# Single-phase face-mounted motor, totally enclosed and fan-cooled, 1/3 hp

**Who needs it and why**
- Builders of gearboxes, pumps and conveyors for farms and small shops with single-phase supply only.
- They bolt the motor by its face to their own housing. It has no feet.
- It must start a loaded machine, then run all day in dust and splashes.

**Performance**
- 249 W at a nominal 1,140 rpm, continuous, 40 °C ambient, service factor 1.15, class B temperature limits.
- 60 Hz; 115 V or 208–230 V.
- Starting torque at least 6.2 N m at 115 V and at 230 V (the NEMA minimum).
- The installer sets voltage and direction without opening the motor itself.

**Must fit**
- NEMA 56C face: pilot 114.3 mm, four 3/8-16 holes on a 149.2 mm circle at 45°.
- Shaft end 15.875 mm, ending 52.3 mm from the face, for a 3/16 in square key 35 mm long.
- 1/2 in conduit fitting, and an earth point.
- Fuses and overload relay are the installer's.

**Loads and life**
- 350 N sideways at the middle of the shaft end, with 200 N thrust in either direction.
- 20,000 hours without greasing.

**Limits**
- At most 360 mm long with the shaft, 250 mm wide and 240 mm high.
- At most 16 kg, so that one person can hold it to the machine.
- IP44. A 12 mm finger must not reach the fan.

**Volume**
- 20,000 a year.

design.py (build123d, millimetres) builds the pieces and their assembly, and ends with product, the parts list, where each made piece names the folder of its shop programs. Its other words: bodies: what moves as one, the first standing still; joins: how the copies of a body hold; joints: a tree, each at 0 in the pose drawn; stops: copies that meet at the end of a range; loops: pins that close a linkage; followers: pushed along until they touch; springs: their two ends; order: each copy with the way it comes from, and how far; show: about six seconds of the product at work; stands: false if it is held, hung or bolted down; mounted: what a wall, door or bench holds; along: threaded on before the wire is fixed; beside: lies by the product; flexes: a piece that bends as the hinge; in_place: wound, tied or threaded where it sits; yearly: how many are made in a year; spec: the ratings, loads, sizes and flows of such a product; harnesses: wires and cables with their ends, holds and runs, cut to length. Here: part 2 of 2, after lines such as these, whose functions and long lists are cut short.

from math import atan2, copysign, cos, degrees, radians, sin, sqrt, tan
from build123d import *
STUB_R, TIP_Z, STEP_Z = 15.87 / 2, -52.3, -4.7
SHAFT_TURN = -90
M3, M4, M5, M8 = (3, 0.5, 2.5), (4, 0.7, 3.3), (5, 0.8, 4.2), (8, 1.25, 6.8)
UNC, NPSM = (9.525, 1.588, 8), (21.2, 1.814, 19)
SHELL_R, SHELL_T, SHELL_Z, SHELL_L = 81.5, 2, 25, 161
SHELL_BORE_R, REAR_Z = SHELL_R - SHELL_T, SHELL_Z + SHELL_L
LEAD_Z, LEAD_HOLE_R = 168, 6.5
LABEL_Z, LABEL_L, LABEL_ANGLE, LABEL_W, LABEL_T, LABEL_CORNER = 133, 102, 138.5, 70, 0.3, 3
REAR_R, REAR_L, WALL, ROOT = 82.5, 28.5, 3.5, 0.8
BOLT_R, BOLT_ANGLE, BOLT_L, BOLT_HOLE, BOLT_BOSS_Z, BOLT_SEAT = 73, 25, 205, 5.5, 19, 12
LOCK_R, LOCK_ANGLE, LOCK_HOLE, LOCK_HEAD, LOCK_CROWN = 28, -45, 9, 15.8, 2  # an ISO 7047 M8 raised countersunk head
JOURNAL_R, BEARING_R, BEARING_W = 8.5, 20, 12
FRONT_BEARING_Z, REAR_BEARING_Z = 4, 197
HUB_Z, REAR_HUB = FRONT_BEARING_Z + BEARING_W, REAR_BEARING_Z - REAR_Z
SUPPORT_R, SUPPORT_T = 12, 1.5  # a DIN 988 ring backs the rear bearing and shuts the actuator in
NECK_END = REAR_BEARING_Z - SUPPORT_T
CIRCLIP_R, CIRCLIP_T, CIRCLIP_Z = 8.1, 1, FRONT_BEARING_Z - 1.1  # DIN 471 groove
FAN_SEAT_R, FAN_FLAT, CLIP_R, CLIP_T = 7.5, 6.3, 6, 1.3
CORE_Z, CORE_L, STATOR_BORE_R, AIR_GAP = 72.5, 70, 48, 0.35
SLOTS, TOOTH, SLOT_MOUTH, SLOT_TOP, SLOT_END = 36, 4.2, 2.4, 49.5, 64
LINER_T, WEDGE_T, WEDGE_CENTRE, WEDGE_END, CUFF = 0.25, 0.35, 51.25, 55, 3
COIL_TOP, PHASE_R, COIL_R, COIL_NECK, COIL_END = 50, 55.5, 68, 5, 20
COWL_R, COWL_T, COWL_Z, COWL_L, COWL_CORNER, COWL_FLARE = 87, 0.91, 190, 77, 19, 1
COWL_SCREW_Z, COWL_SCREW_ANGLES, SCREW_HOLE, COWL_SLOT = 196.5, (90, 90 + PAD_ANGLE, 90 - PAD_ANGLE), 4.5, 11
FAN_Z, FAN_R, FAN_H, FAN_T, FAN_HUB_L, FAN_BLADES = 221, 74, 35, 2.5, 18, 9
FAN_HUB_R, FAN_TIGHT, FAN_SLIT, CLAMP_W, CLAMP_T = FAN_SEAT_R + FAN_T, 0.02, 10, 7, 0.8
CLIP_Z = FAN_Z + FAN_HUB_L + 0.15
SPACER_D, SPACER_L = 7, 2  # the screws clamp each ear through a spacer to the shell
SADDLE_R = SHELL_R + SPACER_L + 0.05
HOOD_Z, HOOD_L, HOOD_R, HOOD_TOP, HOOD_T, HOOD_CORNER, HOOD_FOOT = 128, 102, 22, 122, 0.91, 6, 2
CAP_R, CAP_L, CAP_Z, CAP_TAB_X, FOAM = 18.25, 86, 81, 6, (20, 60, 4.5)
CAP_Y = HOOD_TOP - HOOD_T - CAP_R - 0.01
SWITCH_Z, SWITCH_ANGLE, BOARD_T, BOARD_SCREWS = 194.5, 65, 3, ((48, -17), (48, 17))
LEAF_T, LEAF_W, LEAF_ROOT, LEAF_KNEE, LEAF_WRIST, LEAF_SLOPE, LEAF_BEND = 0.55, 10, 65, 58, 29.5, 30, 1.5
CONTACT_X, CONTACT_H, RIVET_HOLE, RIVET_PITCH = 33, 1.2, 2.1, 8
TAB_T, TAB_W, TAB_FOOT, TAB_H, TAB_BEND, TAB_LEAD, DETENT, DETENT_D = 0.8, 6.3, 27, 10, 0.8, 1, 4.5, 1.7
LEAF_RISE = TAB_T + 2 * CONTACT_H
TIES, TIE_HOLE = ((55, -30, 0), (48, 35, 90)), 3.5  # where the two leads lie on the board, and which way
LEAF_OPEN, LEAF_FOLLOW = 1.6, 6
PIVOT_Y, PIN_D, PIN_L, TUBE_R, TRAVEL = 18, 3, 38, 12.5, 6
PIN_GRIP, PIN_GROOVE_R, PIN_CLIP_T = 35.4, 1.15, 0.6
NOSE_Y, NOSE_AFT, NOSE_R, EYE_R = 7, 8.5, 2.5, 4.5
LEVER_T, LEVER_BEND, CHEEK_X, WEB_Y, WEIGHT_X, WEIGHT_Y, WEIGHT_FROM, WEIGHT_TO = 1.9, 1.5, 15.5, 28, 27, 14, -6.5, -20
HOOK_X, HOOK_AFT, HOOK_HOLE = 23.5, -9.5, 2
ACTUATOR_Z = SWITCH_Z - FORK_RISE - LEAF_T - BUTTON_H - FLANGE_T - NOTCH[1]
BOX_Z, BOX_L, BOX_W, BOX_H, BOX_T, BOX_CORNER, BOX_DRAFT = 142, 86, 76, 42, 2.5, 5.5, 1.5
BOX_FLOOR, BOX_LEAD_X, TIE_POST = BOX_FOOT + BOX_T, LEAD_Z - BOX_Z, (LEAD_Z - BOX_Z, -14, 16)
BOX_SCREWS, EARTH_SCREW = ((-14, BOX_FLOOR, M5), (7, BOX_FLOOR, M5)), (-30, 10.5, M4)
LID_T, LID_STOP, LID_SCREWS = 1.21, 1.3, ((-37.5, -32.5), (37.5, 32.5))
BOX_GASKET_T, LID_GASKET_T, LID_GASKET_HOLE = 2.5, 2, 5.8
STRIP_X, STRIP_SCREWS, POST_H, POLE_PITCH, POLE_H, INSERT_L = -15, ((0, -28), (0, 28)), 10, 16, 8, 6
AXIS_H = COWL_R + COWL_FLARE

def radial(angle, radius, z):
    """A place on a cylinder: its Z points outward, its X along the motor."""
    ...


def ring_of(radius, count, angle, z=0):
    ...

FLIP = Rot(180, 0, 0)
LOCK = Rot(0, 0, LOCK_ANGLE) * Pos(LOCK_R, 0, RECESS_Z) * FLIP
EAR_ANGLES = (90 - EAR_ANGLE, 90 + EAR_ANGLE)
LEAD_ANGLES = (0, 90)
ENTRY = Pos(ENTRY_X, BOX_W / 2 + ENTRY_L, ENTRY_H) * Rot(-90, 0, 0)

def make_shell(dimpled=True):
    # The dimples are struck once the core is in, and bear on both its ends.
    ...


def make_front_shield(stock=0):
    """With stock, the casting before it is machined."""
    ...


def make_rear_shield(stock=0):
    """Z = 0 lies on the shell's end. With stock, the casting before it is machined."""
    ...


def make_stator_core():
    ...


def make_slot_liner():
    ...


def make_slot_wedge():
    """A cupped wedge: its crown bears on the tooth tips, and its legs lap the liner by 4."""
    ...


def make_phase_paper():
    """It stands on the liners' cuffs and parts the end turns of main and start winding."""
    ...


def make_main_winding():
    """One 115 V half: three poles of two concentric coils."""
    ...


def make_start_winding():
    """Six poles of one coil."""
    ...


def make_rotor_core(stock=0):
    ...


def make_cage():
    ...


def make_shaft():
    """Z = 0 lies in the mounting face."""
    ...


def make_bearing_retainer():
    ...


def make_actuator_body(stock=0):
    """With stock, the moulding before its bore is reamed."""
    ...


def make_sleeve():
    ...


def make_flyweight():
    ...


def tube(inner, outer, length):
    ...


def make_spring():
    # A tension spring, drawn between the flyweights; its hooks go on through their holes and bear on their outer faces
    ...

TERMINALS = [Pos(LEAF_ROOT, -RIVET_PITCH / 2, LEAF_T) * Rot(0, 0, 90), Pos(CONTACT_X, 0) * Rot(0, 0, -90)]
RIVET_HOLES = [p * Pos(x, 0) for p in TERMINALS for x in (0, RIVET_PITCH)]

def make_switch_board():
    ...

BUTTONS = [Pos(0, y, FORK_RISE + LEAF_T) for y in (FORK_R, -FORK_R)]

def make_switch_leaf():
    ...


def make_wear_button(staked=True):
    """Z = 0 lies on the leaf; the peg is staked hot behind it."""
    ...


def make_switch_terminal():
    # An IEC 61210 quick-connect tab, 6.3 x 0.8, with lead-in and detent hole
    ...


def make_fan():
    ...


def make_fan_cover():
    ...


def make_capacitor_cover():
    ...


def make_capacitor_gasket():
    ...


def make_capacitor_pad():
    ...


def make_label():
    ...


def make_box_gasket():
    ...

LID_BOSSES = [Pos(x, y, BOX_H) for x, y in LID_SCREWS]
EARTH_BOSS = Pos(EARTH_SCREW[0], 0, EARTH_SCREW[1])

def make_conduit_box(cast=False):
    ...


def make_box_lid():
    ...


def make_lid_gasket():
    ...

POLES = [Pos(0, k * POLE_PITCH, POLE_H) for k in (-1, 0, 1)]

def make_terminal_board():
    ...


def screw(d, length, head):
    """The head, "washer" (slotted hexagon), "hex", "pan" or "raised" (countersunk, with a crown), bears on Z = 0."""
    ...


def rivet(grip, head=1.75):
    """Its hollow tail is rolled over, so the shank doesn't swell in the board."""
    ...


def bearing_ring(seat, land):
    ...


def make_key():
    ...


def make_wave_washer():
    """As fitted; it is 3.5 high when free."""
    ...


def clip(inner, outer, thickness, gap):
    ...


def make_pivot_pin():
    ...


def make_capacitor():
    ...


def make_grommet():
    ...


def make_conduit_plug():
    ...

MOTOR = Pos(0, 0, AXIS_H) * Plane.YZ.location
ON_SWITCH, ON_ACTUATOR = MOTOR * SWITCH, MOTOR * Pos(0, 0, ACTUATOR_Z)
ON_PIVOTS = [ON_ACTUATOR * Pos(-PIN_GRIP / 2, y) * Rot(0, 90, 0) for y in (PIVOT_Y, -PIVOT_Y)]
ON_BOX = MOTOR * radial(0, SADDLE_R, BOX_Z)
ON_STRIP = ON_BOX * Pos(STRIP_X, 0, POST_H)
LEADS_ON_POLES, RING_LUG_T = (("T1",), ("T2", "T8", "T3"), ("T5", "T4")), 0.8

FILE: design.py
def at(z, angle=0):
    return MOTOR * Pos(0, 0, z) * Rot(0, 0, angle)


if __name__ == "__main__":
    liner, wedge, main, lever, spring, terminal = make_slot_liner(), make_slot_wedge(), make_main_winding(), make_flyweight(), make_spring(), make_switch_terminal()
    assembly = Compound(children=[
        at(SHELL_Z) * make_shell(),  # Shell-1
        at(0) * make_front_shield(),  # Front shield-1
        at(REAR_Z) * make_rear_shield(),  # Rear shield-1
        *[MOTOR * p * screw(5, BOLT_L, "hex") for p in ring_of(BOLT_R, 4, BOLT_ANGLE, REAR_Z + REAR_L)],  # Through bolt
        at(CORE_Z) * make_stator_core(),  # Stator core-1
        *[MOTOR * p * liner for p in ring_of(0, SLOTS, 0, CORE_Z - CUFF)],  # Slot liner
        *[MOTOR * p * wedge for p in ring_of(0, SLOTS, 0, CORE_Z - CUFF)],  # Slot wedge
        *[p * make_phase_paper() for p in (at(CORE_Z - CUFF) * FLIP, at(CORE_Z + CORE_L + CUFF))],  # Phase paper
        *[at(CORE_Z + CORE_L / 2, a) * main for a in (0, 180)],  # Main winding
        at(CORE_Z + CORE_L / 2) * make_start_winding(),  # Start winding-1
        at(0, SHAFT_TURN) * make_shaft(),  # Shaft-1
        at(CORE_Z) * make_rotor_core(),  # Rotor core-1
        at(CORE_Z) * make_cage(),  # Cage-1
        *[at(z) * bearing_ring(JOURNAL_R, 12.2) for z in (FRONT_BEARING_Z, REAR_BEARING_Z)],  # Bearing inner ring
        *[at(z) * bearing_ring(BEARING_R, 12.25) for z in (FRONT_BEARING_Z, REAR_BEARING_Z)],  # Bearing outer ring
        at(FRONT_BEARING_Z - CIRCLIP_T) * clip(CIRCLIP_R, 10.4, CIRCLIP_T, 2),  # Circlip-1
        at(HUB_Z, LOCK_ANGLE) * make_bearing_retainer(),  # Bearing retainer-1
        MOTOR * LOCK * screw(8, 25, "raised"),  # Retainer screw-1
        at(REAR_BEARING_Z + BEARING_W) * make_wave_washer(),  # Wave washer-1
        at(NECK_END) * tube(JOURNAL_R + 0.05, SUPPORT_R, SUPPORT_T),  # Support ring-1
        ON_ACTUATOR * make_actuator_body(),  # Actuator body-1
        ON_ACTUATOR * make_sleeve(),  # Sleeve-1
        *[at(ACTUATOR_Z, a) * lever for a in (0, 180)],  # Flyweight
        *[p * make_pivot_pin() for p in ON_PIVOTS],  # Pivot pin
        *[p * Pos(0, 0, PIN_GRIP) * clip(PIN_GROOVE_R, 3, PIN_CLIP_T, 1.9) for p in ON_PIVOTS],  # Pin clip
        *[ON_ACTUATOR * Pos(x, WEB_Y, HOOK_AFT) * Rot(90, 0, 0) * spring for x in (HOOK_X, -HOOK_X)],  # Spring
        ON_SWITCH * make_switch_board(),  # Switch board-1
        ON_SWITCH * make_switch_leaf(),  # Switch leaf-1
        *[ON_SWITCH * p * make_wear_button() for p in BUTTONS],  # Wear button
        *[ON_SWITCH * p * terminal for p in TERMINALS],  # Switch terminal
        *[ON_SWITCH * p * Pos(0, 0, TAB_T) * rivet(TAB_T + LEAF_T + BOARD_T) for p in RIVET_HOLES[:2]],  # Leaf rivet
        ON_SWITCH * RIVET_HOLES[3] * Pos(0, 0, TAB_T) * rivet(TAB_T + BOARD_T),  # Terminal rivet-1
        ON_SWITCH * Pos(CONTACT_X, 0, TAB_T) * rivet(TAB_T + BOARD_T, 2.5),  # Fixed contact-1
        ON_SWITCH * Pos(CONTACT_X, 0, LEAF_RISE) * FLIP * rivet(LEAF_T, 2.5),  # Moving contact-1
        *[ON_SWITCH * Pos(x, y) * screw(4, 10, "pan") for x, y in BOARD_SCREWS],  # Switch screw
        at(FAN_Z, SHAFT_TURN) * make_fan(),  # Fan-1
        at(FAN_Z + FAN_HUB_L - CLAMP_W - 0.5, SHAFT_TURN + 90) * clip(FAN_HUB_R, FAN_HUB_R + CLAMP_T, CLAMP_W, 2),  # Fan clamp-1
        at(CLIP_Z, 90) * clip(CLIP_R, 11.5, CLIP_T, 10.2),  # Fan clip-1
        at(COWL_Z) * make_fan_cover(),  # Fan cover-1
        *[MOTOR * radial(a, COWL_R, COWL_SCREW_Z) * screw(4, 8, "washer") for a in COWL_SCREW_ANGLES],  # Cover screw
        *[ON_BOX * p * Pos(0, 0, LID_STOP + LID_T) * screw(4, 8, "washer") for p in LID_BOSSES],  # Cover screw
        at(HOOD_Z) * make_capacitor_cover(),  # Capacitor cover-1
        MOTOR * radial(90, SHELL_R, HOOD_Z) * make_capacitor_gasket(),  # Capacitor gasket-1
        *[MOTOR * radial(a, SHELL_R, HOOD_Z) * tube(2.15, SPACER_D / 2, SPACER_L) for a in EAR_ANGLES],  # Spacer
        MOTOR * Pos(0, SHELL_R, CAP_Z + CAP_L / 2) * Rot(-90, 0, 0) * make_capacitor_pad(),  # Capacitor pad-1
        MOTOR * Pos(0, CAP_Y, CAP_Z) * make_capacitor(),  # Capacitor-1
        *[MOTOR * radial(a, SADDLE_R + HOOD_T, HOOD_Z) * screw(4, 6, "washer") for a in EAR_ANGLES],  # Capacitor screw
        *[MOTOR * radial(a, SHELL_R, LEAD_Z) * make_grommet() for a in LEAD_ANGLES],  # Grommet
        ON_BOX * make_conduit_box(),  # Conduit box-1
        MOTOR * radial(0, SHELL_R, BOX_Z) * make_box_gasket(),  # Box gasket-1
        *[ON_BOX * Pos(x, 0, seat) * screw(5, 8, "washer") for x, seat, _ in BOX_SCREWS],  # Box screw
        ON_BOX * EARTH_BOSS * screw(4, 16, "washer"),  # Earth screw-1
        ON_BOX * ENTRY * make_conduit_plug(),  # Conduit plug-1
        ON_BOX * Pos(0, 0, BOX_H + (LID_STOP - LID_GASKET_T) / 2) * make_lid_gasket(),  # Lid gasket-1
        ON_BOX * Pos(0, 0, BOX_H + LID_STOP) * make_box_lid(),  # Box lid-1
        ON_STRIP * make_terminal_board(),  # Terminal board-1
        *[ON_STRIP * Pos(x, y, BOARD_T) * screw(3, 8, "pan") for x, y in STRIP_SCREWS],  # Board screw
        *[ON_STRIP * p * tube(2, 2.5, -INSERT_L) for p in POLES],  # Terminal insert
        *[ON_STRIP * p * Pos(0, 0, RING_LUG_T * len(leads)) * screw(4, 8, "pan") for p, leads in zip(POLES, LEADS_ON_POLES)],  # Terminal screw
        MOTOR * radial(LABEL_ANGLE, SHELL_R, LABEL_Z) * make_label(),  # Label-1
        Pos(-19.5, 70, 0) * make_key(),  # Key-1
    ])


def point(place, *xyz):
    return [round(v, 3) for v in (place * Pos(*xyz)).position]


def way(place, *xyz):
    return [round(v, 5) for v in (place * Pos(*xyz)).position - place.position]


def copies(name, count, first=1):
    return [f"{name}-{k}" for k in range(first, first + count)]


def put(names, side, travel):
    return {"put": [names] if isinstance(names, str) else names, "from": side, "travel": travel}


def thread(size, length, start=0):
    return [{"male": True, "d": size[0], "pitch": size[1], "from": [0, 0, -start], "to": [0, 0, -length]}]


BLACK = "#161412 paint"
MADE = {
    "Shell": ("steel DC01", BLACK), "Front shield": ("aluminium A380", "aluminium"), "Rear shield": ("aluminium A380", BLACK),
    "Stator core": ("electrical steel M400-50A", "steel"), "Rotor core": ("electrical steel M400-50A", "steel"),
    "Slot liner": ("polyester film", "white plastic"), "Slot wedge": ("polyester film", "white plastic"), "Phase paper": ("polyester film", "white plastic"),
    "Main winding": ("copper winding", "copper"), "Start winding": ("copper winding", "copper"),
    "Cage": ("aluminium A380", "aluminium"), "Shaft": ("steel C45", "steel"), "Bearing retainer": ("steel DC01", "zinc steel"),
    "Actuator body": ("PA6-GF30", "black plastic"), "Sleeve": ("PBT-GF30 V0", "white plastic"),
    "Flyweight": ("steel DC01", "zinc steel"), "Spring": ("spring steel", "steel"), "Wear button": ("PA6", "white plastic"),
    "Switch board": ("bakelite", "brown plastic"), "Switch leaf": ("phosphor bronze", "bronze"), "Switch terminal": ("brass C260", "brass"),
    "Fan": ("PP", "black plastic"), "Fan cover": ("steel DC01", BLACK),
    "Capacitor cover": ("steel DC01", BLACK), "Capacitor gasket": ("foam", "black rubber"), "Capacitor pad": ("foam", "black rubber"),
    "Conduit box": ("aluminium A380", BLACK), "Box gasket": ("rubber NBR", "black rubber"),
    "Box lid": ("steel DC01", BLACK), "Lid gasket": ("foam", "black rubber"),
    "Terminal board": ("PBT-GF30 V0", "brown plastic"), "Label": ("polyester film", "white plastic"),
}
PIECES = {name: {"folder": name.lower().replace(" ", "_"), "material": material, "finish": finish} for name, (material, finish) in MADE.items()}
PIECES["Shell"]["set"] = PIECES["Wear button"]["set"] = PIECES["Switch leaf"]["flexible"] = True
PIECES |= {
    **{f"Bearing {ring} ring": {"bought": "ball bearing 6203-2RS, sealed and greased for life", "material": "bearing steel 100Cr6", "finish": "steel"} for ring in ("inner", "outer")},
    "Support ring": {"bought": "support washer DIN 988, 17 x 24 x 1.5", "material": "spring steel", "finish": "steel"},
    "Circlip": {"bought": "external circlip DIN 471, 17 x 1", "material": "spring steel", "finish": "blackened steel", "flexible": True},
    "Spacer": {"bought": f"spacer washer 4.3 x {SPACER_D} x {SPACER_L}", "material": "steel", "finish": "blackened steel"},
    "Fan clamp": {"bought": f"spring band clamp 20 x {CLAMP_W} x {CLAMP_T}, 19 when free", "material": "spring steel", "finish": "zinc steel", "flexible": True},
    "Through bolt": {"bought": f"hex head through bolt M5x{BOLT_L}, serrated under the head", "material": "steel", "finish": "zinc steel", "threads": thread(M5, BOLT_L, BOLT_L - 25)},
    "Retainer screw": {"bought": "raised countersunk screw with cross recess, ISO 7047 M8x25", "material": "steel", "finish": "blackened steel", "threads": thread(M8, 25, 4)},
    "Wave washer": {"bought": "bearing preload wave washer 33 x 39.4 x 0.4, free height 3.5, 80 N", "material": "spring steel", "finish": "steel", "flexible": True},
    "Pivot pin": {"bought": f"grooved clevis pin {PIN_D} x {PIN_L}", "material": "steel", "finish": "zinc steel"},
    "Pin clip": {"bought": "DIN6799 2.3"}, "Fan clip": {"bought": "DIN6799 12"},
    **{name: {"bought": f"semi-tubular rivet DIN 6791, 2 x {length}", "material": "brass", "finish": "brass", "set": True} for name, length in (("Leaf rivet", 6), ("Terminal rivet", 5))},
    "Fixed contact": {"bought": "contact rivet AgNi 5 x 1.2, semi-tubular shank 2 x 5, 15 A", "material": "fine silver", "finish": "silver", "set": True},
    "Moving contact": {"bought": "contact rivet AgNi 5 x 1.2, semi-tubular shank 2 x 2, 15 A", "material": "fine silver", "finish": "silver", "set": True},
    "Switch screw": {"bought": "ISO7045 M4x10", "material": "steel", "finish": "zinc steel"}, "Board screw": {"bought": "ISO7045 M3x8", "material": "steel", "finish": "zinc steel"},
    "Terminal insert": {"bought": f"INSERT M4x{INSERT_L}"},
    # Serrations lock these screws, and bite through the paint to earth box, lid and both covers.
    "Terminal screw": {"bought": "serrated pan head screw M4x8", "material": "brass", "finish": "brass", "threads": thread(M4, 8)},
    "Box screw": {"bought": "serrated slotted hex washer head screw M5x8", "material": "steel", "finish": "zinc steel", "threads": thread(M5, 8)},
    "Cover screw": {"bought": "serrated slotted hex washer head screw M4x8", "material": "steel", "finish": "blackened steel", "threads": thread(M4, 8)},
    "Capacitor screw": {"bought": "serrated slotted hex washer head screw M4x6", "material": "steel", "finish": "blackened steel", "threads": thread(M4, 6)},
    "Earth screw": {"bought": "green serrated hex washer head earth screw M4x16", "material": "steel", "finish": "green paint", "threads": thread(M4, 16)},
    "Capacitor": {"bought": "motor start capacitor 64-77 uF 250 V AC, 36.5 x 86", "material": "bakelite", "finish": "black plastic", "grams": 75},  # it carries 200 V at standstill
    "Grommet": {"bought": "grommet 10 x 13 for 2 mm sheet", "material": "rubber NBR", "finish": "black rubber"},
    "Conduit plug": {"bought": "conduit plug 1/2-14 NPSM", "material": "PA6", "finish": "black plastic", "threads": thread(NPSM, 9)},
    "Key": {"bought": "square key 3/16 x 1 3/8 in, ANSI B17.1", "material": "steel C45", "finish": "steel"},
}

FORE, AFT, ABOVE, BELOW, FAR, NEAR = [-1, 0, 0], [1, 0, 0], [0, 0, 1], [0, 0, -1], [0, 1, 0], [0, -1, 0]
ARM = PIVOT_Y - NOSE_Y
SWING = degrees(atan2(NOSE_AFT, ARM) - atan2(NOSE_AFT - TRAVEL, sqrt(ARM**2 + NOSE_AFT**2 - (NOSE_AFT - TRAVEL) ** 2)))
LINERS, WEDGES = copies("Slot liner", SLOTS), copies("Slot wedge", SLOTS)


def on_turns(angle, radius, above=0):
    """A place on the rear end turns: X outward, Y along them."""
    return at(CORE_Z + CORE_L + COIL_END + above, angle) * Pos(radius, 0, 0)


def lead(coil, place, *out):
    return {"on": coil, "by": "lead", "at": point(place, 0, 0, 0), "out": way(place, *out), "row": way(place, 1, 0, 0), "pitch": 3}


def tie(copy, place, *along):
    return {"tie": copy, "at": point(place, 0, 0, 0), "along": way(place, *along)}


def laced(coil, angle, above):
    """Woven tape binds the leads to the end turns, and is varnished with them."""
    place = on_turns(angle, 62, above)
    return {"by": "tape", "on": coil, "at": point(place, 0, 0, 0), "along": way(place, 0, 1, 0), "after": "Start winding-1"}


def flag(copy, place, out, row):
    return {"on": copy, "by": f"flag {TAB_W}", "at": point(place, *(Vector(out) * TAB_W / 2)), "out": way(place, *out), "row": way(place, *row)}


def ring_lug(pole, layer, count):
    place = ON_STRIP * POLES[pole] * Pos(0, 0, layer * RING_LUG_T) * Rot(0, 0, 26 * (layer - (count - 1) / 2))
    return {"on": f"Terminal screw-{pole + 1}", "by": "ring M4", "at": point(place, 0, 0, 0), "out": way(place, 1, 0, 0), "row": FAR}


LEAD_WIRE, BOX_LEAD = "AWG18 silicone ", 52  # in the box, every lead reaches every pole
LEAF_FLAG, CONTACT_FLAG = (flag(name, ON_SWITCH * p * Pos(TAB_FOOT + TAB_T / 2, 0, 7), (0, 1, 0), (0, 0, 1)) for name, p in zip(copies("Switch terminal", 2), TERMINALS))
CONTACT_TIE, LEAF_TIE = (tie("Switch board-1", ON_SWITCH * Pos(x, y, 1.3) * Rot(0, 0, a), 1, 0, 0) for x, y, a in TIES)
CAP_FLAGS = [flag("Capacitor-1", MOTOR * Pos(side * CAP_TAB_X, CAP_Y, CAP_Z + CAP_L + 5), (side, 0, 0), (0, 0, 1)) for side in (-1, 1)]
# The switch's two leads are plugged and tied to its board on the bench, and drawn out
# through the grommets as the shield closes, so no slack stays inside; to take the shield off, their outer ends are undone.
ON_BENCH = {"after": "Switch screw-1"}
LINE_LEADS = {
    "name": "Line leads", "after": "@rear end",
    "ends": {"main1": lead("Main winding-1", on_turns(24, 64), 0, -1, 0.6), "main2": lead("Main winding-2", on_turns(-28, 62), 0, 1, 0.6),
             "start": lead("Start winding-1", on_turns(24, 53), 0.3, -0.5, 1), "leaf": LEAF_FLAG | ON_BENCH,
             **{name: ring_lug(pole, k, len(names)) for pole, names in enumerate(LEADS_ON_POLES) for k, name in enumerate(names)}},
    "holds": {"lacing1": laced("Main winding-1", 8, 2.6), "lacing2": laced("Main winding-2", -14, 2.2),
              "board": LEAF_TIE | ON_BENCH, "in": {"at": point(MOTOR, 74, 0, LEAD_Z), "along": FAR},
              "post": tie("Conduit box-1", ON_BOX * Pos(TIE_POST) * Pos(0, 5.7, -3), 0, 0, 1)},
    "runs": [["main1", 19, "lacing1"], ["start", 22, "lacing1"], ["main2", 16, "lacing2"], ["lacing1", 18, "in"], ["lacing2", 23, "in"],
             ["leaf", 20, "board", 47, "in"], ["in", 26, "post"], *[["post", BOX_LEAD, name] for names in LEADS_ON_POLES for name in names]],
    # The halves are wound alike, pin 1 the start and pin 2 the finish. The second lies three poles on, so it is fed at its finish: N-S-N, S-N-S.
    "wires": [["L1", "T1.1", "main1.1", LEAD_WIRE + "blue", 3.2], ["LINK", "main1.2", "T2.1", LEAD_WIRE + "white", 3.2],
              ["LINK", "T3.1", "main2.2", LEAD_WIRE + "orange", 3.2], ["L2", "main2.1", "T4.1", LEAD_WIRE + "yellow", 3.2],
              ["LINK", "T8.1", "start.1", LEAD_WIRE + "red"], ["L2", "leaf.1", "T5.1", LEAD_WIRE + "black"]],
}
CAPACITOR_LEADS = {
    "name": "Capacitor leads", "after": "Capacitor-1",
    "ends": {"start": lead("Start winding-1", on_turns(114, 53), 0.3, -0.5, 1), "contact": CONTACT_FLAG | ON_BENCH, "cap1": CAP_FLAGS[0], "cap2": CAP_FLAGS[1]},
    "holds": {"lacing": laced("Main winding-1", 98, 1.4), "board": CONTACT_TIE | ON_BENCH, "in": {"at": point(MOTOR, 0, SHELL_R - 1, LEAD_Z + 2), "along": ABOVE}},
    "runs": [["start", 22, "lacing", 25, "in"], ["contact", 17, "board", 32, "in"], ["in", 40, "cap1"], ["in", 40, "cap2"]],
    "wires": [["START", "start.1", "cap1.1", LEAD_WIRE + "brown"], ["SWITCHED", "cap2.1", "contact.1", LEAD_WIRE + "violet"]],
}

product = {
    "name": "Single-phase capacitor-start TEFC motor, NEMA 56C",
    "yearly": 20000,
    "pieces": PIECES,
    "bodies": {
        "frame": ["Shell-1"],
        "rotor": ["Shaft-1", "Rotor core-1", "Cage-1", "Actuator body-1", "Fan-1", "Fan clamp-1", "Fan clip-1", "Circlip-1", "Support ring-1", *copies("Bearing inner ring", 2),
                  *copies("Pivot pin", 2), *copies("Pin clip", 2), *copies("Spring", 2)],
        "sleeve": ["Sleeve-1"], "weight 1": ["Flyweight-1"], "weight 2": ["Flyweight-2"],
        "leaf": ["Switch leaf-1", "Moving contact-1", *copies("Wear button", 2)],
    },
    "joins": [
        ["Stator core-1", "Shell-1", "press"], ["Shell-1", "Stator core-1", "stake"],
        ["Cage-1", "Rotor core-1", "overmould"], ["Rotor core-1", "Shaft-1", "press"],  # the cage is die cast in, the core shrunk on hot
        *[[part, "Shaft-1", "press"] for part in ("Actuator body-1", *copies("Bearing inner ring", 2))],
        ["Fan-1", "Shaft-1", "press"], ["Fan clamp-1", "Fan-1", "clamp"],
        *[[f"Pin clip-{k}", f"Pivot pin-{k}", "snap"] for k in (1, 2)], ["Circlip-1", "Shaft-1", "snap"],
        *[[insert, "Terminal board-1", "press"] for insert in copies("Terminal insert", 3)],  # knurled and set in hot
        *[[grommet, "Shell-1", "snap"] for grommet in copies("Grommet", 2)], ["Fan clip-1", "Shaft-1", "snap"],
        *[[part, "Switch board-1", "stake"] for part in ("Fixed contact-1", "Terminal rivet-1", *copies("Leaf rivet", 2))],
        *[[part, "Switch leaf-1", "stake"] for part in ("Moving contact-1", *copies("Wear button", 2))],
        ["Label-1", "Shell-1", "glue"], ["Capacitor pad-1", "Shell-1", "glue"], ["Capacitor pad-1", "Capacitor-1", "glue"],  # self-adhesive
        # Thread-locking compound
        ["Retainer screw-1", "Bearing retainer-1", "glue"], *[[part, "Rear shield-1", "glue"] for part in copies("Switch screw", 2)],
        *[[part, "Conduit box-1", "glue"] for part in copies("Board screw", 2)],
        # Varnish bonds the wound stator.
        *[[part, "Stator core-1", "glue"] for part in LINERS], *[[wedge, liner, "glue"] for wedge, liner in zip(WEDGES, LINERS)],
        *[[part, "Start winding-1", "glue"] for part in copies("Phase paper", 2)],
        ["Main winding-1", LINERS[0], "glue"], ["Main winding-2", LINERS[SLOTS // 2], "glue"], ["Start winding-1", LINERS[2], "glue"],
    ],
    "joints": [
        {"name": "shaft", "type": "hinge", "on": "frame", "moves": "rotor", "at": point(MOTOR, 0, 0, HUB_Z), "axis": AFT},
        {"name": "trip", "type": "slide", "on": "rotor", "moves": "sleeve", "at": point(ON_ACTUATOR, 0, 0, NOSE_AFT), "axis": FORE, "range": [0, TRAVEL]},
        *[{"name": f"swing {k}", "type": "hinge", "on": "rotor", "moves": f"weight {k}", "at": point(ON_ACTUATOR, 0, side * PIVOT_Y, 0), "axis": [0, side, 0], "range": [0, SWING]} for k, side in ((1, 1), (2, -1))],
        {"name": "contacts", "type": "hinge", "on": "frame", "moves": "leaf", "at": point(ON_SWITCH, LEAF_KNEE, 0, 0), "axis": way(ON_SWITCH, 0, 1, 0),
         "range": [0, LEAF_OPEN], "flexes": "Switch leaf-1"},
    ],
    "loops": [{"type": "slot", "between": ["sleeve", f"weight {k}"], "at": point(ON_ACTUATOR, 0, side * NOSE_Y, NOSE_AFT), "axis": FAR, "along": ABOVE} for k, side in ((1, 1), (2, -1))],
    "stops": [{"joint": "trip", "at": TRAVEL, "between": ["Sleeve-1", "Actuator body-1"]}, {"joint": "trip", "at": 0, "between": ["Flyweight-1", "Actuator body-1"]}],
    "springs": [{"copy": f"Spring-{k}", "from": ["weight 1", point(ON_ACTUATOR, x, WEB_Y, HOOK_AFT)], "to": ["weight 2", point(ON_ACTUATOR, x, -WEB_Y, HOOK_AFT)]} for k, x in ((1, HOOK_X), (2, -HOOK_X))],
    "followers": [{"joint": "contacts", "between": ["Wear button-1", "Sleeve-1"], "toward": 1}],
    "order": [
        {"put": ["Shell-1"]},
        {"group": "stator", "steps": [
            {"put": ["Stator core-1"]}, put(LINERS, AFT, 80), *[{"put": [coil], "in_place": "wound"} for coil in copies("Main winding", 2)],
            put(WEDGES, AFT, 100),  # the inserter pushes each wedge in with its coil
            put("Phase paper-1", FORE, 25), put("Phase paper-2", AFT, 25), {"put": ["Start winding-1"], "in_place": "wound"}]},
        put("@stator", AFT, 140),  # the press ram turns the core to its place by the bolt holes, and stops on the shell's end
        put("Grommet-1", FAR, 10), put("Grommet-2", ABOVE, 10),
        put("Box gasket-1", FAR, 10), put("Conduit box-1", FAR, 10), put(copies("Box screw", 2), FAR, 50),
        {"group": "terminals", "steps": [{"put": ["Terminal board-1"]}, put(copies("Terminal insert", 3), FAR, 15)]},
        put("@terminals", FAR, 40), put(copies("Board screw", 2), FAR, 40), put([*copies("Terminal screw", 3), "Earth screw-1"], FAR, 40),
        {"group": "actuator", "steps": [
            {"put": ["Actuator body-1"]}, put("Sleeve-1", AFT, 20), put("Flyweight-1", ABOVE, 30), put("Flyweight-2", BELOW, 30),
            put(copies("Pivot pin", 2), NEAR, 50), put(copies("Pin clip", 2), AFT, 6), put("Spring-1", FAR, 10), put("Spring-2", NEAR, 10)]},
        {"group": "rotor", "steps": [
            {"put": ["Rotor core-1"]}, put("Cage-1", AFT, 100),  # cast in place
            put("Shaft-1", FORE, 200), put("@actuator", AFT, 90), put("Support ring-1", AFT, 55),
            put("Bearing retainer-1", FORE, 80), put(["Bearing inner ring-1", "Bearing outer ring-1"], FORE, 80), put(["Bearing inner ring-2", "Bearing outer ring-2"], AFT, 50),
            put("Circlip-1", FORE, 70), put("Front shield-1", FORE, 90), put("Retainer screw-1", FORE, 30)]},
        put("@rotor", FORE, 230),
        {"group": "leaf", "steps": [{"put": ["Switch leaf-1"]}, put("Moving contact-1", AFT, 10), put(copies("Wear button", 2), FORE, 10)]},
        {"group": "switch", "steps": [
            {"put": ["Switch board-1"]}, put("Switch terminal-2", FORE, 10), put(["Fixed contact-1", "Terminal rivet-1"], FORE, 20),
            put("@leaf", FORE, 15), put("Switch terminal-1", FORE, 15), put(copies("Leaf rivet", 2), FORE, 20)]},
        {"group": "rear end", "steps": [{"put": ["Rear shield-1"]}, put("@switch", FORE, 30), put(copies("Switch screw", 2), FORE, 30), put("Wave washer-1", FORE, 35)]},
        put("@rear end", AFT, 70), put(copies("Through bolt", 4), AFT, 240), put("Label-1", way(at(0, LABEL_ANGLE), 1, 0, 0), 15),
        put("Capacitor gasket-1", ABOVE, 10), *[put(name, way(at(0, a), 1, 0, 0), 10) for name, a in zip(copies("Spacer", 2), EAR_ANGLES)],
        put("Capacitor pad-1", ABOVE, 10), put("Capacitor-1", ABOVE, 10), put("Capacitor cover-1", ABOVE, 50),
        *[put(name, way(at(0, a), 1, 0, 0), 10) for name, a in zip(copies("Capacitor screw", 2), EAR_ANGLES)],
        put("Lid gasket-1", FAR, 10), put("Box lid-1", FAR, 10), put(copies("Cover screw", 2, 4), FAR, 15), put("Conduit plug-1", BELOW, 15),
        put("Fan-1", AFT, 30), put("Fan clamp-1", AFT, 30), {"put": ["Fan clip-1"], "path": [[0, 0, -9], [30, 0, 0]]}, put("Fan cover-1", AFT, 80),
        *[put(name, way(at(0, a), 1, 0, 0), 12) for name, a in zip(copies("Cover screw", 3), COWL_SCREW_ANGLES)],
        put("Key-1", FORE, 20),
    ],
    "harnesses": [LINE_LEADS, CAPACITOR_LEADS],
    "show": [
        {"move": {"shaft": 360}, "seconds": 1.5, "steady": True}, {"move": {"shaft": 900, "trip": TRAVEL}, "seconds": 1, "steady": True},
        {"move": {"shaft": 2160}, "seconds": 2, "steady": True}, {"move": {"shaft": 2520, "trip": 0}, "seconds": 1.5, "steady": True},
    ],
    "stands": False, "mounted": ["Front shield-1"], "beside": ["Key-1"],
    "spec": {
        # The conduit thread is straight, 1/2-14 NPSM, and takes an NPT fitting
        "mates": [["Front shield-1", "NEMA 56C motor"], ["Shaft-1", "keyed shaft 5/8 in"], ["Conduit box-1", "1/2 NPT"]],
        # Watts at the shaft; it draws about 400. It has no thermal protector, and runs behind a fused starter with an overload relay.
        "volts": 230, "watts": 249, "ip": 44, "size": [COWL_Z + COWL_L - TIP_Z, 220, AXIS_H + HOOD_TOP], "grams": 14500,
        "loads": [{"joint": "shaft", "newton_metres": 12}, {"on": "Shaft-1", "newtons": 350, "way": BELOW, "at": point(MOTOR, 0, 0, TIP_Z / 2)},
                  {"on": "Shaft-1", "newtons": 200, "way": AFT, "at": point(MOTOR, 0, 0, TIP_Z)}],
    },
}
